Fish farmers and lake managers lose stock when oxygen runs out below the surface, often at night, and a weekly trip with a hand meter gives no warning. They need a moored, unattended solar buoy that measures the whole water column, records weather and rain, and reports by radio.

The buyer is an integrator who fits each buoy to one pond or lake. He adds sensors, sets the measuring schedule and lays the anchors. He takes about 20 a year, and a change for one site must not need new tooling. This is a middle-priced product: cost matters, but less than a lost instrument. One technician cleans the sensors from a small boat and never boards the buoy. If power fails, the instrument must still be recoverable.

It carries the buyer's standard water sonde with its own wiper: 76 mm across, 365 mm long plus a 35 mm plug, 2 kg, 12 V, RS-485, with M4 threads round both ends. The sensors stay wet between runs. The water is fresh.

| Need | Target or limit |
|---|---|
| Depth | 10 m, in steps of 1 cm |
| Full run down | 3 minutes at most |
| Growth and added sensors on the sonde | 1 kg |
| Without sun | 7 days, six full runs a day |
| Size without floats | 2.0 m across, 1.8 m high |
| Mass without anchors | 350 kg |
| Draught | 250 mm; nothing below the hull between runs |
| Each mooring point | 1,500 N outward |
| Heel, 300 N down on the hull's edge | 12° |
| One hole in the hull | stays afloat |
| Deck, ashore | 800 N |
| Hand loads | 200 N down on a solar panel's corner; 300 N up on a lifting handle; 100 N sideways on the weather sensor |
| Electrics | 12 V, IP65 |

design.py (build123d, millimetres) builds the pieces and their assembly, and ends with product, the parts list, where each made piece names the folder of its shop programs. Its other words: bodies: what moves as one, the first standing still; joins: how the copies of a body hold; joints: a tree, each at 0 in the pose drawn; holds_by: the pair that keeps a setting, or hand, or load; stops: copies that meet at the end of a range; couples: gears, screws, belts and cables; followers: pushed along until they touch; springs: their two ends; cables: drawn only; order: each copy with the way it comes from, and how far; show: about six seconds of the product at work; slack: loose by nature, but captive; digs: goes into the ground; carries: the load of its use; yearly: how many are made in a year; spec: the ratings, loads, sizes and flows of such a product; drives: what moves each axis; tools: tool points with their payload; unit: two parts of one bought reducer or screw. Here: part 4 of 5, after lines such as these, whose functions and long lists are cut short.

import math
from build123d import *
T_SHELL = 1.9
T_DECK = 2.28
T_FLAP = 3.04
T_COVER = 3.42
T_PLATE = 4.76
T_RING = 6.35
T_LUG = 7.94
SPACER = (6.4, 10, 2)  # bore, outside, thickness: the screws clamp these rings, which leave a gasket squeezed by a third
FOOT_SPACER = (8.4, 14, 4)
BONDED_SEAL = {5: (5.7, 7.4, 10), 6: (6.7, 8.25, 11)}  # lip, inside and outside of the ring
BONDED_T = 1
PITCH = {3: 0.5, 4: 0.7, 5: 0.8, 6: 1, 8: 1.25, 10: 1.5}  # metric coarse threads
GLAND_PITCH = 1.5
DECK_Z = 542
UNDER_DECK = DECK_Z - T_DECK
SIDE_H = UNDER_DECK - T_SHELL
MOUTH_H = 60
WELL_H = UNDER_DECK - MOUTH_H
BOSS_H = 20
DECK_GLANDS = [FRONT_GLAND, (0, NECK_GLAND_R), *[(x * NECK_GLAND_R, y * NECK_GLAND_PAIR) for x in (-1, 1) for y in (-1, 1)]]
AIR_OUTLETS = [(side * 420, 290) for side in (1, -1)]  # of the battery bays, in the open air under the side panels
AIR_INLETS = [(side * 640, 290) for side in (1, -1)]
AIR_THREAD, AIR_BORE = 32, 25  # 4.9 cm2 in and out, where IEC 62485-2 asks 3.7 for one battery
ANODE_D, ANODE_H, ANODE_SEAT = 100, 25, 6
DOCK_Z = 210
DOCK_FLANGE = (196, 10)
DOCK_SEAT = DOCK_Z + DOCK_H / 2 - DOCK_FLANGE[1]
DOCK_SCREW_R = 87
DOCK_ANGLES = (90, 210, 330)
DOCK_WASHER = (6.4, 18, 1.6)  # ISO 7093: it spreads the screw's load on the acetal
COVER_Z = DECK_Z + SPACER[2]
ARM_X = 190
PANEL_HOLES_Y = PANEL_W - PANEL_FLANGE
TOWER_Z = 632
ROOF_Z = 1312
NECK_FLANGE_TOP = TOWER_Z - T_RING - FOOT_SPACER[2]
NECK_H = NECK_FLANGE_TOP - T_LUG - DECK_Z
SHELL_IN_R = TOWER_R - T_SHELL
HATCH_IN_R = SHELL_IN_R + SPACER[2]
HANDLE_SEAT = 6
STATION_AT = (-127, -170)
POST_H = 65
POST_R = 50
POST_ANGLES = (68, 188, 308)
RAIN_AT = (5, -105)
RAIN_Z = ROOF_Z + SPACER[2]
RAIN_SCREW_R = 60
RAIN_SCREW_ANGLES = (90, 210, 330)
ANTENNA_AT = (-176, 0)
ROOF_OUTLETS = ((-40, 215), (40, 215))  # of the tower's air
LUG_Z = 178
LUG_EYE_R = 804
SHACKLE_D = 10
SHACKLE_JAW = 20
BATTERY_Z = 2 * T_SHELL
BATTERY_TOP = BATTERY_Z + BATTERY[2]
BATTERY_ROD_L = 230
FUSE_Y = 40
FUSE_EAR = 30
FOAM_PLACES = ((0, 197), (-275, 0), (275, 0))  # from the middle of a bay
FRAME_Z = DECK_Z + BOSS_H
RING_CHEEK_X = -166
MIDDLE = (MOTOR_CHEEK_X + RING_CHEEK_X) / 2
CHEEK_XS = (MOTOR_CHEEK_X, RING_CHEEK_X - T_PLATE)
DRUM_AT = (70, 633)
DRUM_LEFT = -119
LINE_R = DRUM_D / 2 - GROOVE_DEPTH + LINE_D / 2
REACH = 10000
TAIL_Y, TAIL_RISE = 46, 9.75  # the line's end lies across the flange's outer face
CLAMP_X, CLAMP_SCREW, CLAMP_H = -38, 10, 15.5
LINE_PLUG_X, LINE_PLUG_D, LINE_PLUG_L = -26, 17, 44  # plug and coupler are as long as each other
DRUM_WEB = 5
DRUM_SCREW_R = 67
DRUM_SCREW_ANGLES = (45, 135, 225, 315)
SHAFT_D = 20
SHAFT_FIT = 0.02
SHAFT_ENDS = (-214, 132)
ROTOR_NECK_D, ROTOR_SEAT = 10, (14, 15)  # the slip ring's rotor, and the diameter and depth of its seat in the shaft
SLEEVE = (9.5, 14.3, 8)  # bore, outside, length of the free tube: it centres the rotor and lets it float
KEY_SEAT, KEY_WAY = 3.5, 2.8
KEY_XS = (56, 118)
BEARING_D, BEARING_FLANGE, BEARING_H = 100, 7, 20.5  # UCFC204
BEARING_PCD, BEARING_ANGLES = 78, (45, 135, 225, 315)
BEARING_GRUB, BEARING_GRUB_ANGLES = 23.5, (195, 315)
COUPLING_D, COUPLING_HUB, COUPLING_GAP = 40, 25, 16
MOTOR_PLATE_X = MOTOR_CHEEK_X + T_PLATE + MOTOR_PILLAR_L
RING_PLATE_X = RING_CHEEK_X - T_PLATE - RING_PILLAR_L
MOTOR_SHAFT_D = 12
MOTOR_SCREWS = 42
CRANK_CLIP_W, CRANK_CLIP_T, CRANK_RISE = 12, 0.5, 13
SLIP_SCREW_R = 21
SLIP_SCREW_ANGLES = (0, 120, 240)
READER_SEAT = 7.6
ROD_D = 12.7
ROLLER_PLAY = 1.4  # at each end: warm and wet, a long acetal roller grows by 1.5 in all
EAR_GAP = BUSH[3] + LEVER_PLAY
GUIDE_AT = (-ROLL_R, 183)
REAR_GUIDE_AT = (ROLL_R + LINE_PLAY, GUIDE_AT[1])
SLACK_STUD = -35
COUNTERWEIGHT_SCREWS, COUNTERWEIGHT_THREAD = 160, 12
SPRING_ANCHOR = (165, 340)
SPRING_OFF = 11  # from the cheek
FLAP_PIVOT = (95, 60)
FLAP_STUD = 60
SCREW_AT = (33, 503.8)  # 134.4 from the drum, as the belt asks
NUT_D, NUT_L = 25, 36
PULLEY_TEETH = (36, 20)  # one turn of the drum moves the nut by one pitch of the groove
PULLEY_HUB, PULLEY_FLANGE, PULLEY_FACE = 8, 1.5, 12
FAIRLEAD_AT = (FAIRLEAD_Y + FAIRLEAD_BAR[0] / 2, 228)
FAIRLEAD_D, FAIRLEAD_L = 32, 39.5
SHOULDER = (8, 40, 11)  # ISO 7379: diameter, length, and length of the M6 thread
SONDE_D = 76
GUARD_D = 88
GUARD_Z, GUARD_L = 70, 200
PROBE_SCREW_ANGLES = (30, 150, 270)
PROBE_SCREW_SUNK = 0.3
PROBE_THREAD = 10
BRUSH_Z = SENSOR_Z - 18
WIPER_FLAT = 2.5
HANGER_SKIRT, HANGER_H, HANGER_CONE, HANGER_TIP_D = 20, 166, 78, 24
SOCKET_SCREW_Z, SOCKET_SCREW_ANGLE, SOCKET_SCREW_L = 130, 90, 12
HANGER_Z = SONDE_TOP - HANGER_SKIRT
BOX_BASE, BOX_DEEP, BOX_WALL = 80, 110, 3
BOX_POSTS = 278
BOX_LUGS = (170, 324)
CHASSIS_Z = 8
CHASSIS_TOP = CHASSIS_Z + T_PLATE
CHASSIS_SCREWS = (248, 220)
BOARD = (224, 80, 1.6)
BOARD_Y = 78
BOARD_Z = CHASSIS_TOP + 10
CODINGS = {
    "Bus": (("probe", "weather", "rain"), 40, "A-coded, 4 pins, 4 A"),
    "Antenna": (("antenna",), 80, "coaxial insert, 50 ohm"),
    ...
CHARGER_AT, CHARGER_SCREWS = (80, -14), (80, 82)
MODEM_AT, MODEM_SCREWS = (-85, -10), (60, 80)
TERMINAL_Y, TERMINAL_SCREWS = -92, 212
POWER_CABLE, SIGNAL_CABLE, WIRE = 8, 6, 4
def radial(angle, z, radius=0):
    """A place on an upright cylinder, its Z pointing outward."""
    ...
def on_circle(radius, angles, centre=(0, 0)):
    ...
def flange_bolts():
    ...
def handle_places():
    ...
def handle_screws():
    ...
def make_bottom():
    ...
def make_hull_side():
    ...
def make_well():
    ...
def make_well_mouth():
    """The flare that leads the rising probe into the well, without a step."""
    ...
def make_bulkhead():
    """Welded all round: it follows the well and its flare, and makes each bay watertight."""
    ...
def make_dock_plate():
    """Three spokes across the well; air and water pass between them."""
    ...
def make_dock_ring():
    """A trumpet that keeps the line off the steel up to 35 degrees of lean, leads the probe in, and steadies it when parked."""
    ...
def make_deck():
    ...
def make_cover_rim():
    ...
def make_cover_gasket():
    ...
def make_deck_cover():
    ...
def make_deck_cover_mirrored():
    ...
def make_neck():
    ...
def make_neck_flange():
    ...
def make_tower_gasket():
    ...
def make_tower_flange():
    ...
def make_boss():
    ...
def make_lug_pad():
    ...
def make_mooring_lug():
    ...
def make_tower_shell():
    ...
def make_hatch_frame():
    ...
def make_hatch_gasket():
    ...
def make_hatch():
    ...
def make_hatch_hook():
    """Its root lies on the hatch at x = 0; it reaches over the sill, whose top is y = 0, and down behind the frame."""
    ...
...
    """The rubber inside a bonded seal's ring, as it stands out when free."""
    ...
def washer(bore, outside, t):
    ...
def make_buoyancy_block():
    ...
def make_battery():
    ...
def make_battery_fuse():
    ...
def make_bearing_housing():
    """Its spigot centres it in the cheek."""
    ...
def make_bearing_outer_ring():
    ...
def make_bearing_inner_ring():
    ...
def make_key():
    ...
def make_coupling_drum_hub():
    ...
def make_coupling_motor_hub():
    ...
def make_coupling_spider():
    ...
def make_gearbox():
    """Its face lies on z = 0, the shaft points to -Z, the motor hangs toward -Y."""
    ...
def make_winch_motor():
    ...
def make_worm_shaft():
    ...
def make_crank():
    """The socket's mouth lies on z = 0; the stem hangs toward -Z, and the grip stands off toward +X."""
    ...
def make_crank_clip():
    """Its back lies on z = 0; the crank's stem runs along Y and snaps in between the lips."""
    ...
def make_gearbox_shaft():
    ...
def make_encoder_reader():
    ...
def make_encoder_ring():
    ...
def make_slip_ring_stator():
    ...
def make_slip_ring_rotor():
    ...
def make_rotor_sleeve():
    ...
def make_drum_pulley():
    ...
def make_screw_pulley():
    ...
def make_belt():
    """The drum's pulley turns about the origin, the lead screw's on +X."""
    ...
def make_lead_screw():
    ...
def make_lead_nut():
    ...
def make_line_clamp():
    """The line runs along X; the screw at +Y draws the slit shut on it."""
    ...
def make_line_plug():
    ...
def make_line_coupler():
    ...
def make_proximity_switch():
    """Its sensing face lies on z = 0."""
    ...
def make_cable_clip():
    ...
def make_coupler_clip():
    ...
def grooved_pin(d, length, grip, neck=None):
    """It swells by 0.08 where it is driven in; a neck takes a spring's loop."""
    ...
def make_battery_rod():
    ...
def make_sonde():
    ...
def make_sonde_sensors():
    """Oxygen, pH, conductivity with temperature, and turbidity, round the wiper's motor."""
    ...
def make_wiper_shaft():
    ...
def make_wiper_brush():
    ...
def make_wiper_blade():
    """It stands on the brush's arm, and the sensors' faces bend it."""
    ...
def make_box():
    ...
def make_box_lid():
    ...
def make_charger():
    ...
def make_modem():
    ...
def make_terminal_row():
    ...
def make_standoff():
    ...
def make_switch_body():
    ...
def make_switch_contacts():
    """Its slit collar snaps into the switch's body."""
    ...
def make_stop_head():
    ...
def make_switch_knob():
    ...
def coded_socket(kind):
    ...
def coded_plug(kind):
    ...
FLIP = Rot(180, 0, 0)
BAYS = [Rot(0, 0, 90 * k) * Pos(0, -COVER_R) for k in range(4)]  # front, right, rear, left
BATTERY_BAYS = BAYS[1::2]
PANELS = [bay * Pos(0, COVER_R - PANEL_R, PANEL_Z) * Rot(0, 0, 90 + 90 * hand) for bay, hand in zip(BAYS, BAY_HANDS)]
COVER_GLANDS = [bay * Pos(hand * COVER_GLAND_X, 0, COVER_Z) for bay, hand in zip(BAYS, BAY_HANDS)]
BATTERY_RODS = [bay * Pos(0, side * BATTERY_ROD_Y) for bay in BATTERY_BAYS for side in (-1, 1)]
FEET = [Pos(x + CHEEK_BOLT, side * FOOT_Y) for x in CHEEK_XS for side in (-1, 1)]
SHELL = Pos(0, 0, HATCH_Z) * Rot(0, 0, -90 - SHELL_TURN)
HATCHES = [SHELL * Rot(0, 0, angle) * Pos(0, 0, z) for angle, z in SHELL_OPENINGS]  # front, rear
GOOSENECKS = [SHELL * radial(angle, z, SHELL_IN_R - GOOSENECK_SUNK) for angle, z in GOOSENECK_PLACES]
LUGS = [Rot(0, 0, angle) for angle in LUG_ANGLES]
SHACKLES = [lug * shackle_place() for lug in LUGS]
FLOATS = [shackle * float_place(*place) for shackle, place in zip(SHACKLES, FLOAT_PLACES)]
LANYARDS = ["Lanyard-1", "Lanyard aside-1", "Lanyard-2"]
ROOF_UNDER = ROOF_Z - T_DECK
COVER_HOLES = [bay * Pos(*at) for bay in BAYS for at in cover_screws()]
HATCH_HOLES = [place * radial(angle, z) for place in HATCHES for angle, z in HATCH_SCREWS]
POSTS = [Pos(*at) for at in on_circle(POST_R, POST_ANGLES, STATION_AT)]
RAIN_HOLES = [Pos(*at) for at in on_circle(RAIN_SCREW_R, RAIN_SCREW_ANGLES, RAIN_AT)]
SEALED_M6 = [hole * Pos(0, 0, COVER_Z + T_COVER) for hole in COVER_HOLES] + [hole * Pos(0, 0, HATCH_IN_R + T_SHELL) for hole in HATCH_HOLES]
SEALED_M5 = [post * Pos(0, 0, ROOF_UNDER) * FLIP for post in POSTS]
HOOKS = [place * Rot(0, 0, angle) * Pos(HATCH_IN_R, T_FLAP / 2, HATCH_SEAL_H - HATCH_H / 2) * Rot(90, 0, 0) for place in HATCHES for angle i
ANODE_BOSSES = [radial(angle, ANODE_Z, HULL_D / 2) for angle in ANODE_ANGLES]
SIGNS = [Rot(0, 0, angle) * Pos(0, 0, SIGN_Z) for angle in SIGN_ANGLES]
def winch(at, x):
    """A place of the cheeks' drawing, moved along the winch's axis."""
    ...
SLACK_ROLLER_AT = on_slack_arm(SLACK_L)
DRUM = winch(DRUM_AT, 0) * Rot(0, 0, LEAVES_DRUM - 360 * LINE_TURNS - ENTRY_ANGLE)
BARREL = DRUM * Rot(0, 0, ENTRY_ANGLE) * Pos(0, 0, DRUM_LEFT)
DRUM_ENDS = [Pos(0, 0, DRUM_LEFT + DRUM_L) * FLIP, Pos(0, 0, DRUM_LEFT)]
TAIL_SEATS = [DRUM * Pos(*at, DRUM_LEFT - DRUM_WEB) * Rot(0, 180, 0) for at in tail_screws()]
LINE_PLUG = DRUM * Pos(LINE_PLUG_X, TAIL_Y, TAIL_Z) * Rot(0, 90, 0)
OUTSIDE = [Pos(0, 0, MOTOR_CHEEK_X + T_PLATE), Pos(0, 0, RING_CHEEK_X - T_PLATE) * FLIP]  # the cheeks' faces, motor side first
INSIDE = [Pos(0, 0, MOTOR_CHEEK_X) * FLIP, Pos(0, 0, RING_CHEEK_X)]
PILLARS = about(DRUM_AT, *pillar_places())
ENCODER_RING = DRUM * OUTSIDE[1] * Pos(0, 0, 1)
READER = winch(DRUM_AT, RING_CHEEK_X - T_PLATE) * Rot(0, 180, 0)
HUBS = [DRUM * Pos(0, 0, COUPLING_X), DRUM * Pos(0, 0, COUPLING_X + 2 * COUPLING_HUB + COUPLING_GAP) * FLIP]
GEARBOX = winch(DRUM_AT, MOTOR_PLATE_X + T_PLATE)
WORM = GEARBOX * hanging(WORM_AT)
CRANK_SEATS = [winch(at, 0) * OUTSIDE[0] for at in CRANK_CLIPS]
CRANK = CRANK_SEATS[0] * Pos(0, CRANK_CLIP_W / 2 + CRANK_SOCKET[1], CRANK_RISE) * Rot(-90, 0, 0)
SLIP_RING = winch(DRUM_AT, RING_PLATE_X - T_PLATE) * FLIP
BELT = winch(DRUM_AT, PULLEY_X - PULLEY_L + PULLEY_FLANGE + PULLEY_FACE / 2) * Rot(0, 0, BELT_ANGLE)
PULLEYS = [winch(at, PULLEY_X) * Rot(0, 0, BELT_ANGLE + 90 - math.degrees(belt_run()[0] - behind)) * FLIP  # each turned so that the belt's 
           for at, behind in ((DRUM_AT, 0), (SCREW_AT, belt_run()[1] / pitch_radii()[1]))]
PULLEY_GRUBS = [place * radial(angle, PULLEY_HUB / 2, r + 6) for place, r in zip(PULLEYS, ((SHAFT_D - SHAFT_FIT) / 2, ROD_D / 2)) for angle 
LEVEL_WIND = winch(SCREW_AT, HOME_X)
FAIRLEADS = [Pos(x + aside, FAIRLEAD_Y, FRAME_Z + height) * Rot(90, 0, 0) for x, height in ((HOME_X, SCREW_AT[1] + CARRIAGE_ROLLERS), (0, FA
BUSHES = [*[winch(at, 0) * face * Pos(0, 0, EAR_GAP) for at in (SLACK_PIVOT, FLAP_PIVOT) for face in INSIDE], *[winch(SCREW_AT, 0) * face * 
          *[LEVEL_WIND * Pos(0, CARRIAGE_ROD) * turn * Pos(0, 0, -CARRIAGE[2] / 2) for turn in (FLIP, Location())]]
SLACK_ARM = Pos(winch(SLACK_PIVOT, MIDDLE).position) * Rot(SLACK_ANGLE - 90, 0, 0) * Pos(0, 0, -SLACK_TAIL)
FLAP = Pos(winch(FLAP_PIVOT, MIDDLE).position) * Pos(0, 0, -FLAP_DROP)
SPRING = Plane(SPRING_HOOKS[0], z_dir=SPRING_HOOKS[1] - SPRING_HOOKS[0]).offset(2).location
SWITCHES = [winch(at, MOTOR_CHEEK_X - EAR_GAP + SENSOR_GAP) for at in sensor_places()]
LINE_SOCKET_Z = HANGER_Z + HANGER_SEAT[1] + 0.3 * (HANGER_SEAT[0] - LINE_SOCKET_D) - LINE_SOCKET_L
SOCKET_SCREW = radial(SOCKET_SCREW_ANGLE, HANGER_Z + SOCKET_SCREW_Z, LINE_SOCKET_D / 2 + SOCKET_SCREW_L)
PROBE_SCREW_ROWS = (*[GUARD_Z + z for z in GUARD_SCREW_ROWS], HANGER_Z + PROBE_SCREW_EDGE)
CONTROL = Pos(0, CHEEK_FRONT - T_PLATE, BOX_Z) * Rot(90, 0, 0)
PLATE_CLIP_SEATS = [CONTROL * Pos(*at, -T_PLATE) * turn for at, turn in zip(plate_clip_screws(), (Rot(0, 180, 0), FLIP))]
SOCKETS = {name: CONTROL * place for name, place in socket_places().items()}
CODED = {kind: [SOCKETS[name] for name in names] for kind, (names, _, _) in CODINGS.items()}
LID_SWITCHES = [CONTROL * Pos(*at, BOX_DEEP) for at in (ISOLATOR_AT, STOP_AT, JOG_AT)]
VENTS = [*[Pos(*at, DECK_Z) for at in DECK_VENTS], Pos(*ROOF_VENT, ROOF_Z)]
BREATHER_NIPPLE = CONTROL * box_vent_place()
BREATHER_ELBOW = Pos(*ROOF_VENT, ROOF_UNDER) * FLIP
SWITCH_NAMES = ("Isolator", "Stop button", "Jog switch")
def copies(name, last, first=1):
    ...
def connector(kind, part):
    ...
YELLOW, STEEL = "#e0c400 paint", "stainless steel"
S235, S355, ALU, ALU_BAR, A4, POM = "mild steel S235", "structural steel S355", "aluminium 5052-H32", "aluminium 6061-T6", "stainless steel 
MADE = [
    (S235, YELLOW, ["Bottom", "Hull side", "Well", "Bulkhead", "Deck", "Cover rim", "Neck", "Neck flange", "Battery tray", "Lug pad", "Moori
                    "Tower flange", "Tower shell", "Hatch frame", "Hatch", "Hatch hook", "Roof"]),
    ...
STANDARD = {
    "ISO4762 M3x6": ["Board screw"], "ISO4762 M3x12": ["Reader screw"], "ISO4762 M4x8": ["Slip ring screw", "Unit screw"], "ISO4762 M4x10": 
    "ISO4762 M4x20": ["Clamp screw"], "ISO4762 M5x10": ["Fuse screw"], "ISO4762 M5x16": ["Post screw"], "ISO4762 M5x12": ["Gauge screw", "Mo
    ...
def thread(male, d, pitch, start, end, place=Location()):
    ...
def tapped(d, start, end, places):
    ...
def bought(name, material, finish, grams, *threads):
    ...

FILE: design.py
def bought_pieces():
    panel, rain = "solar panel 45 W 18 V, 740 x 385 x 30, framed", "optical rain gauge 12 V 0.2 W, RS-485"
    bearing, screw_set = "stainless round flanged bearing unit with spigot UCFC204, shaft 20", "lead screw Tr 18 x 4, right hand, ends turned to 12.7, with round nut"
    motor = "worm gear motor 12 V 30 W, 3000 rpm, self-locking gearbox 240:1 with stainless shafts and a hexagon on the worm for a hand crank, stall torque 25 N m, slip clutch in the wheel set to 12 N m, IP65"
    sonde, slip = "water sonde 12 V 1.5 W, RS-485, with oxygen, pH, conductivity, turbidity and depth sensors and wiper motor", "sealed slip ring, 6 ways, 2 A, with drive pin"
    coupling, encoder = "jaw coupling 40 mm, bores 20 and 12, 10 N m", "magnetic ring encoder 5 V, bore 20, 20480 counts, IP67"
    box, stop, isolator = "polycarbonate box 300 x 300 x 110, IP66, brass inserts, sealed clear lid", "emergency stop button 22 mm, 30 mm head, twist release, 2 NC, 10 A", "isolator switch 22 mm, 2 poles, one of which opens first, 20 A 32 V DC"
    jog = "selector switch 22 mm, 3 positions, spring return to the middle, 2 NO, gold contacts"
    switches = list(zip(SWITCH_NAMES, (isolator, stop, jog)))
    wiper = "wiper arm with rubber blade for a 6 mm shaft, replaceable"
    fine = {d: (thread(True, d, GLAND_PITCH, 0, -9), thread(False, d, GLAND_PITCH, 0, 5)) for d in (12, 16, 20, AIR_THREAD)}
    return {
        "Panel frame": bought(panel, "aluminium 6063-T6", "aluminium", 750, *tapped(6, 0, 13, grid((2 * ARM_X, PANEL_HOLES_Y)))),
        "Panel seal": bought(panel, "rubber EPDM", "black rubber", 40),
        "Panel glass": bought(panel, "glass", "white", 2350), "Panel cells": bought(panel, "silicon", "#141c3c plastic", 110), "Panel junction box": bought(panel, "PC", "black plastic", 60),
        "Panel ribbons": bought(panel, "copper", "aluminium", 18),
        "Handle": bought("bridge handle, holes 140 apart, M6", "PA6-GF30", "black plastic", 60),
        "Weather station": bought("ultrasonic weather station 12 V 0.5 W, RS-485", "ASA", "white plastic", 700, *[thread(True, 5, PITCH[5], 0, -10, Pos(*at)) for at in on_circle(POST_R, POST_ANGLES)]),
        "Rain gauge base": bought(rain, "ASA", "white plastic", 220, *tapped(5, 0, 12, on_circle(RAIN_SCREW_R, RAIN_SCREW_ANGLES))),
        "Rain gauge lid": bought(rain, "ASA", "white plastic", 150), "Rain gauge dome": bought(rain, "PC", "clear", 60),
        "Antenna": bought("LTE and GNSS stud antenna, IP67", "ASA", "black plastic", 110, thread(True, 16, GLAND_PITCH, 0, -12)),
        "Antenna nut": bought("lock nut M16 x 1.5, brass", "brass", "nickel", 8, fine[16][1]),
        "Shackle": bought("body of a dee shackle 10 mm", A4, STEEL, 95, thread(False, 10, PITCH[10], SHACKLE_JAW / 2, SHACKLE_JAW / 2 + SHACKLE_D, Rot(90, 0, 0))),
        "Shackle pin": bought("screw pin of a dee shackle 10 mm", A4, STEEL, 35, thread(True, 10, PITCH[10], SHACKLE_JAW / 2, SHACKLE_JAW / 2 + SHACKLE_D, Rot(90, 0, 0))),
        **{name: bought("polypropylene rope 6 mm, spliced", "PP", "grey plastic", 4) for name in ("Lanyard", "Lanyard aside")},
        "Float": bought("mooring float 150 mm with eye", "HDPE", "#f0401a plastic", 270),
        "Gland M20": bought("cable gland M20 x 1.5, cable 6 to 12 mm, IP68", "PA6", "white plastic", 10, fine[20][0]), "Gland nut M20": bought("lock nut M20 x 1.5, nylon", "PA6", "white plastic", 2, fine[20][1]),
        "Gland M16": bought("cable gland M16 x 1.5, cable 4.5 to 10 mm, IP68", "PA6", "grey plastic", 6, fine[16][0]), "Gland nut M16": bought("lock nut M16 x 1.5, nylon", "PA6", "grey plastic", 1.5, fine[16][1]),
        "Tail gland": bought("cable gland M16 x 1.5 with tapered bend guard, cable 4.5 to 10 mm, IP68", "PA6", "black plastic", 9, fine[16][0]),
        "Vent": bought("membrane vent M12 x 1.5, IP68", "PA6", "grey plastic", 3, fine[12][0]), "Vent nut": bought("lock nut M12 x 1.5, nylon", "PA6", "grey plastic", 1, fine[12][1]),
        "Air outlet": bought("mushroom vent M32 x 1.5, bore 25, with float valve and sealing ring", "PA6", "grey plastic", 45, fine[AIR_THREAD][0]),
        "Air inlet": bought("mushroom vent M32 x 1.5, bore 25, with float valve, sealing ring and dip tube", "PA6", "grey plastic", 85, fine[AIR_THREAD][0]),
        "Air nut": bought("lock nut M32 x 1.5, nylon", "PA6", "grey plastic", 4, fine[AIR_THREAD][1]),
        "Gooseneck": bought("weld-on vent elbow DN 32, 42.4 x 2.6, with stainless insect screen", S235, YELLOW, 195),
        "Breather nipple": bought("push-in fitting, male M12 x 1.5 with sealing ring, for tube of 6", "brass", "nickel", 18, fine[12][0]),
        "Breather elbow": bought("push-in swivel elbow, female M12 x 1.5, for tube of 6", "brass", "nickel", 28, thread(False, 12, GLAND_PITCH, 0, 9)),
        "Hatch screw": bought("flanged button screw ISO 7380-2 M6 x 12, A4", A4, STEEL, 4.5, thread(True, 6, PITCH[6], 0, -12)),
        "Dock washer": bought("large washer ISO 7093 M6, A4", A4, STEEL, 3),
        "Anode": bought("magnesium disc anode 100 x 25 for fresh water, with steel insert, M8", "magnesium", "grey", 330),
        "Warning sign": bought("self-adhesive outdoor sign 400 x 160 x 1, printed KEEP OFF, IT CAPSIZES, in letters 50 and 35 high", "PC", "white plastic", 75),
        **{name: bought(f"flange bolt DIN 6921 M{d} x {length}, A4", A4, STEEL, grams, thread(True, d, PITCH[d], 0, -length))
           for name, d, length, grams in (("Cover bolt", 6, 16, 7), ("Panel bolt", 6, 16, 7), ("Tower bolt", 8, 20, 16), ("Frame bolt", 8, 20, 16), ("Anode bolt", 8, 20, 16))},
        "Gasket spacer": bought("spacer ring 6.4 x 10 x 2, A4", A4, STEEL, 0.7), "Foot spacer": bought("spacer ring 8.4 x 14 x 4, A4", A4, STEEL, 3),
        **{f"Seal {part} M{d}": bought(f"bonded seal M{d}, {lip} x {outside} x {BONDED_T}, stainless with nitrile lip", material, finish, grams)
           for d, (lip, _, outside) in BONDED_SEAL.items() for part, material, finish, grams in (("ring", A4, STEEL, 0.3), ("lip", "rubber NBR", "black rubber", 0.02))},
        "Buoyancy block": bought("buoyancy block 500 x 300 x 160, rigid extruded polystyrene, 35 kg/m3", "PS", "#9cc4dc plastic", 840),
        "Battery": bought("sealed AGM lead battery 12 V 55 Ah, with carrying handles", "ABS", "dark grey plastic", 17000), "Fuse holder": bought("sealed fuse holder with 15 A blade fuse", "PA6", "black plastic", 35),
        "Bearing housing": bought(bearing, "stainless steel 304", STEEL, 520), "Bearing outer ring": bought(bearing, "stainless steel 420", STEEL, 88),
        "Bearing inner ring": bought(bearing, "stainless steel 420", STEEL, 72, *tapped(6, SHAFT_D / 2, 14.1, [radial(angle, BEARING_GRUB) for angle in BEARING_GRUB_ANGLES])),
        "Spring stud": bought("grooved pin with neck DIN 1469 C 4 x 18, A4", A4, STEEL, 2), "Arm stud": bought("grooved pin with neck DIN 1469 C 4 x 10, A4", A4, STEEL, 1),
        "Flap stud": bought("grooved pin ISO 8741 6 x 10, A4", A4, STEEL, 2),
        "Key": bought("parallel key DIN 6885 A 6 x 6 x 20, A4", A4, STEEL, 5),
        "Coupling drum hub": bought(f"hub of a {coupling}", ALU_BAR, "aluminium", 75, *tapped(5, SHAFT_D / 2, COUPLING_D / 2, [radial(180, COUPLING_HUB / 2)])),
        "Coupling motor hub": bought(f"small-bore hub of a {coupling}", ALU_BAR, "aluminium", 88, *tapped(5, MOTOR_SHAFT_D / 2, COUPLING_D / 2, [radial(180, COUPLING_HUB / 2)])),
        "Coupling spider": bought(f"spider of a {coupling}", "TPU", "red plastic", 12),
        "Gearbox": bought(motor, "aluminium A380", "aluminium", 620, *tapped(5, 0, 10, grid((MOTOR_SCREWS, MOTOR_SCREWS)))),
        "Winch motor": bought(motor, "steel DC01", "black paint", 680), "Gearbox shaft": bought(motor, "stainless steel 420", STEEL, 180), "Worm shaft": bought(motor, "stainless steel 420", STEEL, 50),
        "Crank": bought("emergency hand crank, hexagon socket 8 with ball catch, throw 45, revolving grip", "stainless steel 304", STEEL, 140),
        "Crank clip": {**bought("stainless spring tool clip for 8 mm, M4", "stainless spring steel 301", STEEL, 2), "flexible": True},
        "Encoder reader": bought(f"reading head of a {encoder}", "PA6", "black plastic", 30),
        "Encoder ring": bought(f"ring of a {encoder}", ALU_BAR, "dark grey plastic", 60, *tapped(4, SHAFT_D / 2, 16.5, [radial(angle, 14) for angle in (135, 225)])),
        "Slip ring stator": bought(slip, ALU_BAR, "black paint", 60), "Slip ring rotor": bought(slip, POM, "black plastic", 15),
        "Rotor sleeve": bought("silicone tube 9.5 x 14.3 (3/8 x 9/16 inch), 8 long", "silicone", "red rubber", 1),
        "Line plug": bought("cable plug M12, A-coded, 4 A, wired after threading, IP67", "PA6", "black plastic", 18, thread(True, 12, 1, LINE_PLUG_L, LINE_PLUG_L + 8)),
        "Line coupler": bought("cable socket M12, A-coded, 4 A, wired after threading, IP67", "PA6", "black plastic", 18, thread(False, 12, 1, 0, 10)),
        "Line clamp": bought("slit cable clamp for 7 mm, ribbed, two M4, holds 100 N", "PA6-GF30", "black plastic", 7),
        "Coupler clip": bought("rubber-lined stainless clip for 17 mm, M4", A4, "black rubber", 9),
        "Lead screw": bought(screw_set, A4, STEEL, 470), "Lead nut": bought(screw_set, "phosphor bronze", "bronze", 85),
        **{name: bought(f"timing pulley T5, {teeth} teeth, 10 mm belt, bore {bore}", ALU_BAR, "aluminium", grams, *tapped(4, bore / 2, bore / 2 + 6, [radial(angle, PULLEY_HUB / 2) for angle in (0, 90)]))
           for name, teeth, bore, grams in zip(("Drum pulley", "Screw pulley"), PULLEY_TEETH, (SHAFT_D, ROD_D), (95, 32))},
        "Belt": {**bought("timing belt T5, 10 wide, endless, 410 long, 82 teeth", "rubber", "black rubber", 10), "flexible": True},
        "Roller screw": bought("shoulder screw 8 x 40, M6, ISO 7379, A4", A4, STEEL, 23, thread(True, 6, PITCH[6], -2.6, -SHOULDER[2])),
        "Proximity switch": bought("inductive switch M12 x 1, flush, 4 mm on all metals, PNP, 10 to 30 V, IP67", "brass", "nickel", 25, thread(True, 12, 1, 0, 38)),
        "Switch lock nut": bought("lock nut M12 x 1, brass", "brass", "nickel", 4, thread(False, 12, 1, 0, 4)),
        "Cable clip": bought("rubber-lined stainless clip for cable of 6 mm, M4", A4, "black rubber", 6),
        "Sonde": bought(sonde, POM, "#1f5fa8 plastic", 1500, *tapped(4, SONDE_D / 2, SONDE_D / 2 - PROBE_THREAD, [radial(angle, z) for z in PROBE_SCREW_ROWS[1:] for angle in PROBE_SCREW_ANGLES])),
        "Sonde sensors": bought(sonde, "titanium grade 2", "dark grey plastic", 450), "Wiper shaft": bought(sonde, "titanium grade 2", STEEL, 8),
        "Wiper brush": bought(wiper, POM, "black plastic", 6, *tapped(3, 3, 7.5, [radial(180, 5)])), "Wiper blade": bought(wiper, "rubber EPDM", "black rubber", 0.4),
        "Box": bought(f"base of a {box}", "PC", "light grey plastic", 750, *tapped(4, CHASSIS_Z, CHASSIS_Z - 6.5, grid(CHASSIS_SCREWS)), *tapped(4, BOX_BASE, BOX_BASE - 14, grid((BOX_POSTS, BOX_POSTS)))),
        "Box lid": bought(f"lid of a {box}", "PC", "clear", 470),
        "Charger": bought("MPPT solar charge controller 12 V 15 A with fused load output", "ABS", "blue plastic", 500), "Modem": bought("LTE modem with GNSS, 12 V 2 W, RS-485", ALU_BAR, "black paint", 180),
        "Terminal row": bought("row of 22 spring terminals, 4 mm2, 32 A, four with 5 A fuses, on a rail", "PA6", "grey plastic", 260),
        "Standoff": bought("hexagon standoff M3 x 10, male and female", "brass", "nickel", 2, thread(True, 3, PITCH[3], 0, -6), thread(False, 3, PITCH[3], 10, 3)),
        **{f"{name} body": bought(unit, "PA6", "black plastic", 14, thread(True, 22, GLAND_PITCH, 0, -13)) for name, unit in switches},
        **{f"{name} contacts": bought(unit, "PA6", "grey plastic", 28) for name, unit in switches},
        "Isolator knob": bought(isolator, "PA6", "black plastic", 9), "Stop button head": bought(stop, "PA6", "red plastic", 9), "Jog switch knob": bought(jog, "PA6", "black plastic", 9),
        "Switch nut": bought("fixing ring M22 x 1.5", "PA6", "grey plastic", 4, thread(False, 22, GLAND_PITCH, 0, 6)),
        **{connector(kind, "socket"): bought(f"circular connector M12, keyed, panel, front mount, IP67, {coding}", "brass", "nickel", 20, thread(True, 16, GLAND_PITCH, 0, -15), thread(False, 12, 1, 4, -5))
           for kind, (_, _, coding) in CODINGS.items()},
        **{connector(kind, "plug"): bought(f"cable plug M12, keyed, wired after threading, IP67, {coding}", "PA6", "black plastic", 25, thread(True, 12, 1, 4, -4.5)) for kind, (_, _, coding) in CODINGS.items()},
        "Socket nut": bought("lock nut M16 x 1.5, brass", "brass", "nickel", 8, fine[16][1]),
    }


def joins():
    welded = [
        ("Bottom-1", ["Well mouth-1", *copies("Hull side", 2), *copies("Bulkhead", 4), *copies("Battery tray", 2), *copies("Boss", 4)]),
        ("Well-1", ["Well mouth-1", "Dock plate-1", *copies("Bulkhead", 4)]), ("Well mouth-1", copies("Bulkhead", 4)),
        ("Hull side-1", ["Hull side-2", "Bulkhead-1", "Bulkhead-2", "Lug pad-1", "Lug pad-3", *copies("Boss", 10, 9)]), ("Hull side-2", ["Bulkhead-3", "Bulkhead-4", "Lug pad-1", "Lug pad-2"]),
        ("Deck-1", ["Well-1", *copies("Hull side", 2), *copies("Bulkhead", 4), *copies("Cover rim", 4), *copies("Boss", 8, 5), "Neck-1"]), ("Neck-1", ["Neck flange-1"]),
        ("Tower shell-1", ["Tower flange-1", "Roof-1", *copies("Hatch frame", 2), *copies("Gooseneck", 2)]), *[(f"Hatch-{k}", copies("Hatch hook", 2 * k, 2 * k - 1)) for k in (1, 2)],
        *[(f"Lug pad-{k}", [f"Mooring lug-{k}"]) for k in (1, 2, 3)],
    ]
    pressed = [("Slack arm-1", ["Bush-1", "Bush-2", "Arm stud-1"]), ("Home flap-1", ["Bush-3", "Bush-4", *copies("Flap stud", 2)]), ("Cheek-1", ["Bush-5"]), ("Cheek-2", ["Bush-6", "Spring stud-1"]),
               ("Carriage-1", ["Bush-7", "Bush-8"]), ("Rotor sleeve-1", ["Drum shaft-1", "Slip ring rotor-1"]), ("Equipment plate-1", copies("Box nut", 4))]
    glued = [("Bottom-1", copies("Buoyancy block", 12)), ("Hull side-1", copies("Warning sign", 2)), ("Hull side-2", copies("Warning sign", 4, 3)), *[(f"Panel glass-{k}", [f"Panel {part}-{k}" for part in ("seal", "cells", "junction box")]) for k in range(1, 5)],
             *[(f"Panel frame-{k}", [f"Panel seal-{k}"]) for k in range(1, 5)], *[(f"Panel cells-{k}", [f"Panel ribbons-{k}"]) for k in range(1, 5)],
             *[(f"Hatch frame-{k}", [f"Hatch gasket-{k}", *copies("Gasket spacer", 32 + 8 * k, 25 + 8 * k)]) for k in (1, 2)]]
    snapped = [*[(f"{name} body-1", [f"{name} contacts-1"]) for name in SWITCH_NAMES], ("Crank-1", copies("Crank clip", 2))]
    clamped = [("Coupler clip-1", ["Line coupler-1"])]
    linked = [(rope, [f"Shackle-{k}", f"Float-{k}"]) for k, rope in enumerate(LANYARDS, 1)]
    return [[copy, base, kind] for kind, pairs in (("weld", welded), ("press", pressed), ("glue", glued), ("snap", snapped), ("clamp", clamped), ("linked", linked)) for base, others in pairs for copy in others]


if __name__ == "__main__":
    hull_side, bulkhead, cover_rim, boss, tray, lug_pad, mooring_lug = make_hull_side(), make_bulkhead(), make_cover_rim(), make_boss(), make_battery_tray(), make_lug_pad(), make_mooring_lug()
    block, battery, battery_rod, battery_bar, fuse_holder = make_buoyancy_block(), make_battery(), make_battery_rod(), make_battery_bar(), make_battery_fuse()
    cover_gasket, cover, cover_mirrored, handle, station_post = make_cover_gasket(), make_deck_cover(), make_deck_cover_mirrored(), make_handle(), make_station_post()
    panel_frame, panel_seal, panel_glass, panel_cells, junction_box = make_panel_frame(), make_panel_seal(), make_panel_glass(), make_panel_cells(), make_panel_junction_box()
    shackle, shackle_pin, ball, rope, vent, vent_nut = make_shackle(), make_shackle_pin(), make_float(), make_lanyard(), make_vent(), thin_nut(12, 17, 5)
    gland_20, gland_16, nut_20, nut_16 = gland(20, 25, 30, POWER_CABLE), gland(16, 20, 24, POWER_CABLE), thin_nut(20, 26, 5), thin_nut(16, 22, 5)
    cheek, tie_rod, motor_pillar, ring_pillar, drum_flange, key, bush = make_cheek(), make_tie_rod(), make_motor_pillar(), make_ring_pillar(), make_drum_flange(), make_key(), make_bush()
    housing, outer_ring, inner_ring, switch, clip = make_bearing_housing(), make_bearing_outer_ring(), make_bearing_inner_ring(), make_proximity_switch(), make_cable_clip()
    guide_roller, keeper_roller, fairlead_roller, roller_screw, hook = make_guide_roller(), make_keeper_roller(), make_fairlead_roller(), make_roller_screw(), make_hatch_hook()
    air_outlet, air_inlet, air_nut, anode = make_air_outlet(), make_air_inlet(), thin_nut(AIR_THREAD, 41, 7), make_anode()
    hatch_frame, hatch_gasket, hatch, hatch_screw, gooseneck = make_hatch_frame(), make_hatch_gasket(), make_hatch(), make_hatch_screw(), make_gooseneck()
    standoff, switch_body, switch_contacts, switch_knob, box_nut = make_standoff(), make_switch_body(), make_switch_contacts(), make_switch_knob(), make_box_nut()
    panel_ribbons, crank_clip, clip_screw, sign = make_panel_ribbons(), make_crank_clip(), button_screw(4, 6), make_warning_sign()
    socket, plug = {kind: coded_socket(kind) for kind in CODINGS}, {kind: coded_plug(kind) for kind in CODINGS}
    cap = {size: cap_screw(*size) for size in ((3, 6), (3, 12), (4, 8), (4, 10), (4, 16), (4, 20), (5, 10), (5, 12), (5, 16), (6, 12), (6, 16), (6, 20), (10, 25))}
    sunk = {size: sunk_screw(*size) for size in ((4, 14), (5, 16))}
    grub = {size: set_screw(*size) for size in ((4, 6), (5, 10), (6, 6))}
    nut = {d: lock_nut(d) for d in LOCK_NUT}
    bolt_6, bolt_8, washer_5 = flange_bolt(6, 16), flange_bolt(8, 20), washer(5.3, 10, 1)
    spacer, foot_spacer, dock_washer = washer(*SPACER), washer(*FOOT_SPACER), washer(*DOCK_WASHER)
    seal_ring, seal_lip = {d: washer(*size[1:], BONDED_T) for d, size in BONDED_SEAL.items()}, {d: bonded_lip(d) for d in BONDED_SEAL}
    flap_pin, switch_lock_nut, switch_nut = grooved_pin(6, 10, T_FLAP), thin_nut(12, 17, 4), thin_nut(22, 27, 6)
    shaft_r = (SHAFT_D - SHAFT_FIT) / 2

    assembly = Compound(children=[
        Location() * make_bottom(),  # Bottom-1
        Pos(0, 0, MOUTH_H) * FLIP * make_well_mouth(),  # Well mouth-1
        Pos(0, 0, UNDER_DECK - WELL_H / 2) * make_well(),  # Well-1
        Pos(0, 0, DOCK_SEAT - T_RING) * make_dock_plate(),  # Dock plate-1
        Pos(0, 0, DOCK_Z) * make_dock_ring(),  # Dock ring-1
        *[Pos(*at, DOCK_SEAT + DOCK_FLANGE[1]) * dock_washer for at in on_circle(DOCK_SCREW_R, DOCK_ANGLES)],  # Dock washer
        *[Pos(*at, DOCK_SEAT + DOCK_FLANGE[1] + DOCK_WASHER[2]) * cap[6, 20] for at in on_circle(DOCK_SCREW_R, DOCK_ANGLES)],  # Dock screw
        *[Rot(0, 0, angle) * Pos(0, T_SHELL / 2, T_SHELL) * Rot(90, 0, 0) * bulkhead for angle in range(45, 360, 90)],  # Bulkhead
        *[Pos(0, 0, T_SHELL + SIDE_H / 2) * Rot(0, 0, angle) * hull_side for angle in (90, 270)],  # Hull side
        *[bay * Pos(0, 0, T_SHELL) * tray for bay in BATTERY_BAYS],  # Battery tray
        *[place * boss for place in [rod * Pos(0, 0, T_SHELL) for rod in BATTERY_RODS] + [foot * Pos(0, 0, DECK_Z) for foot in FEET] + ANODE_BOSSES],  # Boss
        *[place * Pos(0, 0, BOSS_H) * anode for place in ANODE_BOSSES],  # Anode
        *[place * Pos(0, 0, BOSS_H + ANODE_SEAT) * bolt_8 for place in ANODE_BOSSES],  # Anode bolt
        *[place * sign for place in SIGNS],  # Warning sign
        Pos(0, 0, UNDER_DECK) * make_deck(),  # Deck-1
        *[bay * Pos(0, 0, UNDER_DECK - T_RING) * cover_rim for bay in BAYS],  # Cover rim
        Pos(0, 0, DECK_Z + NECK_H / 2) * Rot(0, 0, -90) * make_neck(),  # Neck-1
        Pos(0, 0, DECK_Z + NECK_H) * make_neck_flange(),  # Neck flange-1
        *[lug * Pos(0, 0, LUG_Z) * lug_pad for lug in LUGS],  # Lug pad
        *[lug * Pos(LUG_EYE_R, T_LUG / 2, LUG_Z) * Rot(90, 0, 0) * mooring_lug for lug in LUGS],  # Mooring lug
        *[place * shackle for place in SHACKLES],  # Shackle
        *[place * shackle_pin for place in SHACKLES],  # Shackle pin
        *[place * ball for place in FLOATS],  # Float

        *[place * rope for place in SHACKLES[::2]],  # Lanyard
        SHACKLES[1] * make_lanyard_aside(),  # Lanyard aside-1

        *[bay * Pos(*at, T_SHELL) * block for bay in BAYS for at in FOAM_PLACES],  # Buoyancy block
        *[bay * Pos(0, 0, BATTERY_Z) * battery for bay in BATTERY_BAYS],  # Battery
        *[rod * Pos(0, 0, T_SHELL + 4 + BATTERY_ROD_L) * battery_rod for rod in BATTERY_RODS],  # Battery rod
        *[bay * Pos(0, 0, BATTERY_TOP) * battery_bar for bay in BATTERY_BAYS],  # Battery bar
        *[rod * Pos(0, 0, BATTERY_TOP + T_RING) * nut[8] for rod in BATTERY_RODS],  # Battery nut
        *[bay * Pos(0, FUSE_Y, BATTERY_TOP + T_RING) * fuse_holder for bay in BATTERY_BAYS],  # Fuse holder
        *[bay * Pos(0, FUSE_Y - FUSE_EAR, BATTERY_TOP + T_RING + 4) * cap[5, 10] for bay in BATTERY_BAYS],  # Fuse screw

        *[bay * Pos(0, 0, DECK_Z) * cover_gasket for bay in BAYS],  # Cover gasket
        *[bay * Pos(0, 0, COVER_Z) * cover for bay in BAYS[:2]],  # Deck cover
        *[bay * Pos(0, 0, COVER_Z) * cover_mirrored for bay in BAYS[2:]],  # Deck cover mirrored
        *[hole * Pos(0, 0, z) * spacer for holes, z in ((COVER_HOLES, DECK_Z), (HATCH_HOLES, SHELL_IN_R), (RAIN_HOLES, ROOF_Z)) for hole in holes],  # Gasket spacer
        *[place * seal_ring[6] for place in SEALED_M6],  # Seal ring M6
        *[place * seal_lip[6] for place in SEALED_M6],  # Seal lip M6
        *[hole * Pos(0, 0, COVER_Z + T_COVER + BONDED_T) * bolt_6 for hole in COVER_HOLES],  # Cover bolt
        *[place * gland_20 for place in [seat * Pos(0, 0, T_COVER) for seat in COVER_GLANDS] + [Pos(*STATION_AT, ROOF_Z)]],  # Gland M20
        *[place * FLIP * nut_20 for place in COVER_GLANDS + [Pos(*STATION_AT, ROOF_UNDER)]],  # Gland nut M20
        *[Pos(*at, DECK_Z) * gland_16 for at in DECK_GLANDS],  # Gland M16
        *[Pos(*at, UNDER_DECK) * FLIP * nut_16 for at in DECK_GLANDS],  # Gland nut M16
        *[place * vent for place in VENTS],  # Vent
        *[place * Pos(0, 0, -wall) * FLIP * vent_nut for place, wall in ((VENTS[0], T_DECK), (VENTS[1], T_DECK), (BREATHER_NIPPLE, BOX_WALL))],  # Vent nut
        BREATHER_NIPPLE * make_breather_nipple(),  # Breather nipple-1
        BREATHER_ELBOW * make_breather_elbow(),  # Breather elbow-1
        *[Pos(*at, z) * air_outlet for places, z in ((AIR_OUTLETS, DECK_Z), (ROOF_OUTLETS, ROOF_Z)) for at in places],  # Air outlet
        *[Pos(*at, DECK_Z) * air_inlet for at in AIR_INLETS],  # Air inlet
        *[Pos(*at, z) * FLIP * air_nut for places, z in ((AIR_OUTLETS + AIR_INLETS, UNDER_DECK), (ROOF_OUTLETS, ROOF_UNDER)) for at in places],  # Air nut
        *[place * panel_frame for place in PANELS],  # Panel frame
        *[place * panel_seal for place in PANELS],  # Panel seal
        *[place * panel_glass for place in PANELS],  # Panel glass
        *[place * panel_cells for place in PANELS],  # Panel cells
        *[place * panel_ribbons for place in PANELS],  # Panel ribbons
        *[place * junction_box for place in PANELS],  # Panel junction box
        *[place * Pos(*at, -T_COVER) * FLIP * bolt_6 for place in PANELS for at in grid((2 * ARM_X, PANEL_HOLES_Y))],  # Panel bolt

        Pos(0, 0, NECK_FLANGE_TOP) * make_tower_gasket(),  # Tower gasket-1
        *[Pos(*at, NECK_FLANGE_TOP) * foot_spacer for at in flange_bolts()],  # Foot spacer
        Pos(0, 0, TOWER_Z - T_RING) * make_tower_flange(),  # Tower flange-1
        *[Pos(*at, TOWER_Z) * bolt_8 for at in flange_bolts()],  # Tower bolt
        *[Pos(0, 0, TOWER_Z) * place * handle for place in handle_places()],  # Handle
        *[Pos(*at, TOWER_Z + HANDLE_SEAT) * cap[6, 12] for at in handle_screws()],  # Handle screw
        SHELL * make_tower_shell(),  # Tower shell-1
        *[place * gooseneck for place in GOOSENECKS],  # Gooseneck
        *[place * hatch_frame for place in HATCHES],  # Hatch frame
        *[place * hatch_gasket for place in HATCHES],  # Hatch gasket
        *[place * hatch for place in HATCHES],  # Hatch
        *[place * hook for place in HOOKS],  # Hatch hook
        *[hole * Pos(0, 0, HATCH_IN_R + T_SHELL + BONDED_T) * hatch_screw for hole in HATCH_HOLES],  # Hatch screw
        Pos(0, 0, ROOF_UNDER) * make_roof(),  # Roof-1
        *[post * Pos(0, 0, ROOF_Z) * station_post for post in POSTS],  # Station post
        Pos(*STATION_AT, ROOF_Z + POST_H) * make_weather_station(),  # Weather station-1
        Pos(*RAIN_AT, ROOF_Z) * make_gauge_gasket(),  # Gauge gasket-1
        Pos(*RAIN_AT, RAIN_Z) * make_rain_gauge_base(),  # Rain gauge base-1
        Pos(*RAIN_AT, RAIN_Z) * make_rain_gauge_lid(),  # Rain gauge lid-1
        Pos(*RAIN_AT, RAIN_Z) * make_rain_gauge_dome(),  # Rain gauge dome-1
        *[hole * Pos(0, 0, ROOF_UNDER) * FLIP * cap[5, 12] for hole in RAIN_HOLES],  # Gauge screw
        *[place * seal_ring[5] for place in SEALED_M5],  # Seal ring M5
        *[place * seal_lip[5] for place in SEALED_M5],  # Seal lip M5
        *[place * Pos(0, 0, BONDED_T) * cap[5, 16] for place in SEALED_M5],  # Post screw
        Pos(*ANTENNA_AT, ROOF_Z) * make_antenna(),  # Antenna-1
        Pos(*ANTENNA_AT, ROOF_UNDER) * FLIP * nut_16,  # Antenna nut-1

        *[winch((0, 0), x) * cheek for x in CHEEK_XS],  # Cheek
        *[foot * Pos(0, 0, FRAME_Z + T_PLATE) * bolt_8 for foot in FEET],  # Frame bolt
        *[winch(at, RING_CHEEK_X) * tie_rod for at in rod_places()],  # Tie rod
        *[winch(at, 0) * face * cap[6, 16] for face in OUTSIDE for at in tie_screws()],  # Tie screw
        *[winch(DRUM_AT, 0) * face * housing for face in INSIDE],  # Bearing housing
        *[winch(DRUM_AT, 0) * face * outer_ring for face in INSIDE],  # Bearing outer ring
        *[DRUM * face * inner_ring for face in INSIDE],  # Bearing inner ring
        *[DRUM * face * radial(angle, BEARING_GRUB, shaft_r + 6) * grub[6, 6] for face in INSIDE for angle in BEARING_GRUB_ANGLES],  # Bearing set screw
        *[winch(at, 0) * face * Pos(0, 0, BEARING_FLANGE) * cap[10, 25] for face in INSIDE for at in bearing_bolts()],  # Bearing bolt
        *[winch(DRUM_AT, 0) * face * Rot(0, 0, angle) * Pos(BEARING_PCD / 2, 0) * Rot(0, 0, 30) * nut[10] for face in OUTSIDE for angle in BEARING_ANGLES],  # Bearing nut
        DRUM * make_drum_shaft(),  # Drum shaft-1
        *[DRUM * Pos(SHAFT_D / 2 - KEY_SEAT, 0, x) * Rot(0, 90, 0) * key for x in KEY_XS],  # Key
        BARREL * make_drum_barrel(),  # Drum barrel-1
        *[DRUM * end * drum_flange for end in DRUM_ENDS],  # Drum flange
        *[DRUM * end * Pos(*at, -DRUM_WEB) * FLIP * sunk[5, 16] for end in DRUM_ENDS for at in on_circle(DRUM_SCREW_R, DRUM_SCREW_ANGLES)],  # Drum screw
        DRUM * Pos(CLAMP_X, TAIL_Y, DRUM_LEFT - DRUM_WEB) * Rot(0, 180, 0) * make_line_clamp(),  # Line clamp-1
        *[seat * Pos(0, 0, CLAMP_H) * cap[4, 20] for seat in TAIL_SEATS[:2]],  # Clamp screw
        LINE_PLUG * make_line_plug(),  # Line plug-1
        LINE_PLUG * Pos(0, 0, LINE_PLUG_L) * make_line_coupler(),  # Line coupler-1
        TAIL_SEATS[2] * Rot(0, 0, -90) * make_coupler_clip(),  # Coupler clip-1
        *[place * clip for place in PLATE_CLIP_SEATS],  # Cable clip
        *[place * crank_clip for place in CRANK_SEATS],  # Crank clip
        *[place * Pos(0, 0, t) * clip_screw for places, t in (([TAIL_SEATS[2], *PLATE_CLIP_SEATS], 1.6), (CRANK_SEATS, CRANK_CLIP_T)) for place in places],  # Clip screw
        CRANK * make_crank(),  # Crank-1
        ENCODER_RING * make_encoder_ring(),  # Encoder ring-1
        *[ENCODER_RING * radial(angle, 14, shaft_r + 6) * grub[4, 6] for angle in (135, 225)],  # Encoder set screw
        READER * make_encoder_reader(),  # Encoder reader-1
        *[winch(at, 0) * OUTSIDE[1] * Pos(0, 0, READER_SEAT) * cap[3, 12] for at in reader_screws()],  # Reader screw
        HUBS[0] * make_coupling_drum_hub(),  # Coupling drum hub-1
        HUBS[0] * Pos(0, 0, COUPLING_HUB) * make_coupling_spider(),  # Coupling spider-1
        HUBS[1] * make_coupling_motor_hub(),  # Coupling motor hub-1
        *[hub * radial(180, COUPLING_HUB / 2, radius + 10) * grub[5, 10] for hub, radius in zip(HUBS, (shaft_r, MOTOR_SHAFT_D / 2))],  # Coupling set screw
        *[winch(at, 0) * OUTSIDE[0] * motor_pillar for at in PILLARS],  # Motor pillar
        *[winch(at, 0) * OUTSIDE[1] * ring_pillar for at in PILLARS[:2]],  # Ring pillar
        *[winch(at, 0) * face * cap[6, 16] for face, count in zip([*INSIDE, Pos(0, 0, MOTOR_PLATE_X + T_PLATE), Pos(0, 0, RING_PLATE_X - T_PLATE) * FLIP], (4, 2, 4, 2)) for at in PILLARS[:count]],  # Pillar screw
        winch(DRUM_AT, MOTOR_PLATE_X) * make_motor_plate(),  # Motor plate-1
        GEARBOX * make_gearbox(),  # Gearbox-1
        GEARBOX * make_winch_motor(),  # Winch motor-1
        DRUM * Pos(0, 0, MOTOR_PLATE_X + T_PLATE) * make_gearbox_shaft(),  # Gearbox shaft-1
        WORM * make_worm_shaft(),  # Worm shaft-1
        *[winch(at, MOTOR_PLATE_X) * FLIP * cap[5, 12] for at in grid((MOTOR_SCREWS, MOTOR_SCREWS), DRUM_AT)],  # Motor screw
        winch(DRUM_AT, RING_PLATE_X - T_PLATE) * make_ring_plate(),  # Ring plate-1
        SLIP_RING * make_slip_ring_stator(),  # Slip ring stator-1
        DRUM * Pos(0, 0, RING_PLATE_X - T_PLATE) * FLIP * make_slip_ring_rotor(),  # Slip ring rotor-1
        *[SLIP_RING * Pos(*at, 3) * cap[4, 8] for at in on_circle(SLIP_SCREW_R, SLIP_SCREW_ANGLES)],  # Slip ring screw
        DRUM * Pos(0, 0, SHAFT_ENDS[0] + ROTOR_SEAT[1] - SLEEVE[2]) * make_rotor_sleeve(),  # Rotor sleeve-1

        PULLEYS[0] * make_drum_pulley(),  # Drum pulley-1
        PULLEYS[1] * make_screw_pulley(),  # Screw pulley-1
        *[place * grub[4, 6] for place in PULLEY_GRUBS],  # Pulley set screw
        BELT * make_belt(),  # Belt-1
        winch(SCREW_AT, 0) * make_lead_screw(),  # Lead screw-1
        LEVEL_WIND * make_lead_nut(),  # Lead nut-1
        LEVEL_WIND * make_carriage(),  # Carriage-1
        LEVEL_WIND * radial(0, 0, NUT_D / 2 - SHAFT_FIT + 6) * grub[6, 6],  # Nut set screw-1
        winch(FAIRLEAD_AT, RING_CHEEK_X) * make_fairlead_bar(),  # Fairlead bar-1
        *[place * Pos(0, 0, (SHOULDER[1] - FAIRLEAD_L) / 2) * fairlead_roller for place in FAIRLEADS],  # Fairlead roller
        *[place * roller_screw for place in FAIRLEADS],  # Roller screw

        *[winch(at, RING_CHEEK_X + ROLLER_PLAY) * guide_roller for at in (GUIDE_AT, REAR_GUIDE_AT)],  # Guide roller
        *[winch(at, RING_CHEEK_X + ROLLER_PLAY) * keeper_roller for at in keeper_places()],  # Keeper roller
        SLACK_ARM * make_slack_arm(),  # Slack arm-1
        SLACK_ARM * make_counterweight(),  # Counterweight-1
        *[SLACK_ARM * Pos(side * COUNTERWEIGHT_SCREWS / 2, 0, T_SHELL) * cap[6, 12] for side in (-1, 1)],  # Weight screw
        winch(SLACK_ROLLER_AT, RING_CHEEK_X + EAR_GAP + T_SHELL) * make_slack_axle(),  # Slack axle-1
        winch(SLACK_ROLLER_AT, RING_CHEEK_X + EAR_GAP + T_SHELL + ROLLER_PLAY) * make_slack_roller(),  # Slack roller-1
        *[winch(SLACK_ROLLER_AT, 0) * face * Pos(0, 0, EAR_GAP) * FLIP * cap[6, 12] for face in INSIDE],  # Axle screw
        *[place * bush for place in BUSHES],  # Bush
        winch(SPRING_ANCHOR, RING_CHEEK_X - T_PLATE) * grooved_pin(4, 18, T_PLATE, T_PLATE + SPRING_OFF),  # Spring stud-1
        winch(on_slack_arm(SLACK_STUD), RING_CHEEK_X + EAR_GAP) * grooved_pin(4, 10, T_SHELL, SPRING_OFF - EAR_GAP),  # Arm stud-1
        SPRING * make_slack_spring(),  # Slack spring-1
        FLAP * make_home_flap(),  # Home flap-1
        *[winch((FLAP_PIVOT[0] - FLAP_STUD, FLAP_PIVOT[1]), 0) * face * Pos(0, 0, EAR_GAP + T_FLAP) * FLIP * flap_pin for face in INSIDE],  # Flap stud
        *[place * switch for place in SWITCHES],  # Proximity switch
        *[winch(at, 0) * OUTSIDE[0] * switch_lock_nut for at in sensor_places()],  # Switch lock nut

        Location() * make_sonde(),  # Sonde-1
        Location() * make_sonde_sensors(),  # Sonde sensors-1
        Location() * make_wiper_shaft(),  # Wiper shaft-1
        Pos(0, 0, BRUSH_Z) * make_wiper_brush(),  # Wiper brush-1
        Pos(0, 0, BRUSH_Z) * make_wiper_blade(),  # Wiper blade-1
        radial(180, BRUSH_Z + 5, WIPER_FLAT + 4) * set_screw(3, 4),  # Brush set screw-1
        Pos(0, 0, GUARD_Z) * make_probe_guard(),  # Probe guard-1
        Pos(0, 0, GUARD_Z) * make_probe_weight(),  # Probe weight-1
        Pos(0, 0, HANGER_Z) * make_probe_hanger(),  # Probe hanger-1
        Pos(0, 0, LINE_SOCKET_Z) * make_line_socket(),  # Line socket-1
        SOCKET_SCREW * set_screw(4, SOCKET_SCREW_L),  # Socket set screw-1
        Pos(0, 0, HANGER_Z + HANGER_H) * make_tail_gland(),  # Tail gland-1
        *[radial(angle, z, GUARD_D / 2 - PROBE_SCREW_SUNK) * sunk[4, 14] for z in PROBE_SCREW_ROWS for angle in PROBE_SCREW_ANGLES],  # Probe screw

        CONTROL * Pos(0, 0, -T_PLATE) * make_equipment_plate(),  # Equipment plate-1
        *[CONTROL * Pos(*at) * cap[6, 20] for at in plate_bolts()],  # Plate screw
        *[CONTROL * Pos(*at, -2 * T_PLATE) * FLIP * nut[6] for at in plate_bolts()],  # Plate nut
        CONTROL * make_box(),  # Box-1
        *[CONTROL * Pos(*at, BOX_WALL) * washer_5 for at in grid(BOX_LUGS)],  # Box washer
        *[CONTROL * Pos(*at, BOX_WALL + 1) * cap[5, 12] for at in grid(BOX_LUGS)],  # Box screw
        *[CONTROL * Pos(*at, -T_PLATE) * FLIP * box_nut for at in grid(BOX_LUGS)],  # Box nut
        CONTROL * Pos(0, 0, CHASSIS_Z) * make_chassis(),  # Chassis-1
        *[CONTROL * Pos(*at, CHASSIS_TOP) * cap[4, 10] for at in grid(CHASSIS_SCREWS)],  # Chassis screw
        CONTROL * Pos(*CHARGER_AT, CHASSIS_TOP) * make_charger(),  # Charger-1
        CONTROL * Pos(*MODEM_AT, CHASSIS_TOP) * make_modem(),  # Modem-1
        CONTROL * Pos(0, TERMINAL_Y, CHASSIS_TOP) * make_terminal_row(),  # Terminal row-1
        *[CONTROL * Pos(*at, CHASSIS_TOP + foot) * cap[4, 8] for at, foot in zip(unit_screws(), (3, 3, 3, 3, 1.5, 1.5))],  # Unit screw
        *[CONTROL * Pos(*at, CHASSIS_TOP) * standoff for at in board_posts()],  # Standoff
        CONTROL * Pos(0, BOARD_Y, BOARD_Z) * make_controller_board(),  # Controller board-1
        *[CONTROL * Pos(*at, BOARD_Z + BOARD[2]) * cap[3, 6] for at in board_posts()],  # Board screw
        *[place * socket["Bus"] for place in CODED["Bus"]],  # Socket
        *[place * socket["Antenna"] for place in CODED["Antenna"]],  # Antenna socket
        *[place * socket["Encoder"] for place in CODED["Encoder"]],  # Encoder socket
        *[place * socket["Slack"] for place in CODED["Slack"]],  # Slack socket
        *[place * socket["Home"] for place in CODED["Home"]],  # Home socket
        *[place * socket["Motor"] for place in CODED["Motor"]],  # Motor socket
        *[place * socket["Battery"] for place in CODED["Battery"]],  # Battery socket
        *[place * socket["Panel"] for place in CODED["Panel"]],  # Panel socket
        *[place * Pos(0, 0, -BOX_WALL) * FLIP * nut_16 for place in SOCKETS.values()],  # Socket nut
        *[place * plug["Bus"] for place in CODED["Bus"]],  # Plug
        *[place * plug["Antenna"] for place in CODED["Antenna"]],  # Antenna plug
        *[place * plug["Encoder"] for place in CODED["Encoder"]],  # Encoder plug
        *[place * plug["Slack"] for place in CODED["Slack"]],  # Slack plug
        *[place * plug["Home"] for place in CODED["Home"]],  # Home plug
        *[place * plug["Motor"] for place in CODED["Motor"]],  # Motor plug
        *[place * plug["Battery"] for place in CODED["Battery"]],  # Battery plug
        *[place * plug["Panel"] for place in CODED["Panel"]],  # Panel plug
        CONTROL * make_box_lid(),  # Box lid-1
        *[CONTROL * Pos(*at, BOX_BASE + 6) * cap[4, 16] for at in grid((BOX_POSTS, BOX_POSTS))],  # Lid screw
        LID_SWITCHES[0] * switch_body,  # Isolator body-1
        LID_SWITCHES[0] * switch_knob,  # Isolator knob-1
        LID_SWITCHES[0] * switch_contacts,  # Isolator contacts-1
        LID_SWITCHES[1] * switch_body,  # Stop button body-1
        LID_SWITCHES[1] * make_stop_head(),  # Stop button head-1
        LID_SWITCHES[1] * switch_contacts,  # Stop button contacts-1
        LID_SWITCHES[2] * switch_body,  # Jog switch body-1
        LID_SWITCHES[2] * switch_knob,  # Jog switch knob-1
        LID_SWITCHES[2] * switch_contacts,  # Jog switch contacts-1
        *[place * Pos(0, 0, -BOX_WALL) * FLIP * switch_nut for place in LID_SWITCHES],  # Switch nut
    ])

PAY_OUT = math.radians(LINE_R)  # mm of line for each degree of the drum
WINCH_RANGE = round(REACH / PAY_OUT)
# The rollers that turn freely with the line: the body that carries each, a place on its axis, and its copy
IDLERS = {
    "guide roller": ("hull", winch(GUIDE_AT, MIDDLE), "Guide roller-1"),
    "rear guide roller": ("hull", winch(REAR_GUIDE_AT, MIDDLE), "Guide roller-2"),
    "slack roller": ("slack arm", winch(SLACK_ROLLER_AT, MIDDLE), "Slack roller-1"),
    **{f"keeper roller {k}": ("hull", winch(at, MIDDLE), f"Keeper roller-{k}") for k, at in enumerate(keeper_places(), 1)},
    **{f"fairlead roller {k}": ("carriage" if k < 3 else "hull", place * Pos(0, 0, SHOULDER[1] / 2), f"Fairlead roller-{k}") for k, place in enumerate(FAIRLEADS, 1)},
}
PROBE = ["Sonde-1", "Sonde sensors-1", "Probe guard-1", "Probe weight-1", "Probe hanger-1", "Line socket-1", "Socket set screw-1", "Tail gland-1", *copies("Probe screw", 9)]
WIPER = ["Wiper shaft-1", "Wiper brush-1", "Wiper blade-1", "Brush set screw-1"]

product = {
    "name": "Solar profiling buoy",
    "yearly": 20,
    "pieces": {
        **{name: {"folder": name.lower().replace(" ", "_"), "material": material, "finish": finish} for material, finish, names in MADE for name in names},
        "Boss": {"folder": "boss", "material": S235, "finish": YELLOW, "threads": tapped(8, 0, BOSS_H, [(0, 0)])},
        **{name: {"bought": size, "finish": STEEL} for size, names in STANDARD.items() for name in names},
        **bought_pieces(),
    },

    "bodies": {
        "hull": ["Bottom-1"],
        "drum": ["Drum shaft-1", "Drum barrel-1", *copies("Drum flange", 2), *copies("Drum screw", 8), *copies("Key", 2), *copies("Bearing inner ring", 2), *copies("Bearing set screw", 4),
                 "Line clamp-1", *copies("Clamp screw", 2), "Line plug-1", "Line coupler-1", "Coupler clip-1", "Clip screw-1", "Encoder ring-1", *copies("Encoder set screw", 2),
                 "Coupling drum hub-1", "Coupling spider-1", "Coupling motor hub-1", *copies("Coupling set screw", 2), "Gearbox shaft-1", "Slip ring rotor-1", "Rotor sleeve-1",
                 "Drum pulley-1", *copies("Pulley set screw", 2)],
        "worm": ["Worm shaft-1"],
        "lead screw": ["Lead screw-1", "Screw pulley-1", *copies("Pulley set screw", 4, 3)],
        "carriage": ["Carriage-1", "Lead nut-1", "Nut set screw-1", *copies("Bush", 8, 7), *copies("Roller screw", 2)],
        "probe": PROBE,
        "wiper": WIPER,
        "slack arm": ["Slack arm-1", "Slack axle-1", *copies("Axle screw", 2), *copies("Bush", 2), "Arm stud-1", "Counterweight-1", *copies("Weight screw", 2)],
        **{name: [copy] for name, (_, _, copy) in IDLERS.items()},
        "home flap": ["Home flap-1", *copies("Bush", 4, 3), *copies("Flap stud", 2)],
        "isolator": ["Isolator knob-1"],
        "stop button": ["Stop button head-1"],
        "jog switch": ["Jog switch knob-1"],
        **{f"shackle {k}": [f"Shackle-{k}", f"Shackle pin-{k}", f"Float-{k}", rope] for k, rope in enumerate(LANYARDS, 1)},
    },
    # Screws in metal go in with threadlocker, and the seam inside the well's mouth is ground flush; neither is drawn
    # The bulkheads are welded to the deck through the bays' openings, and each bay is tested for leaks by itself
    "joins": joins(),
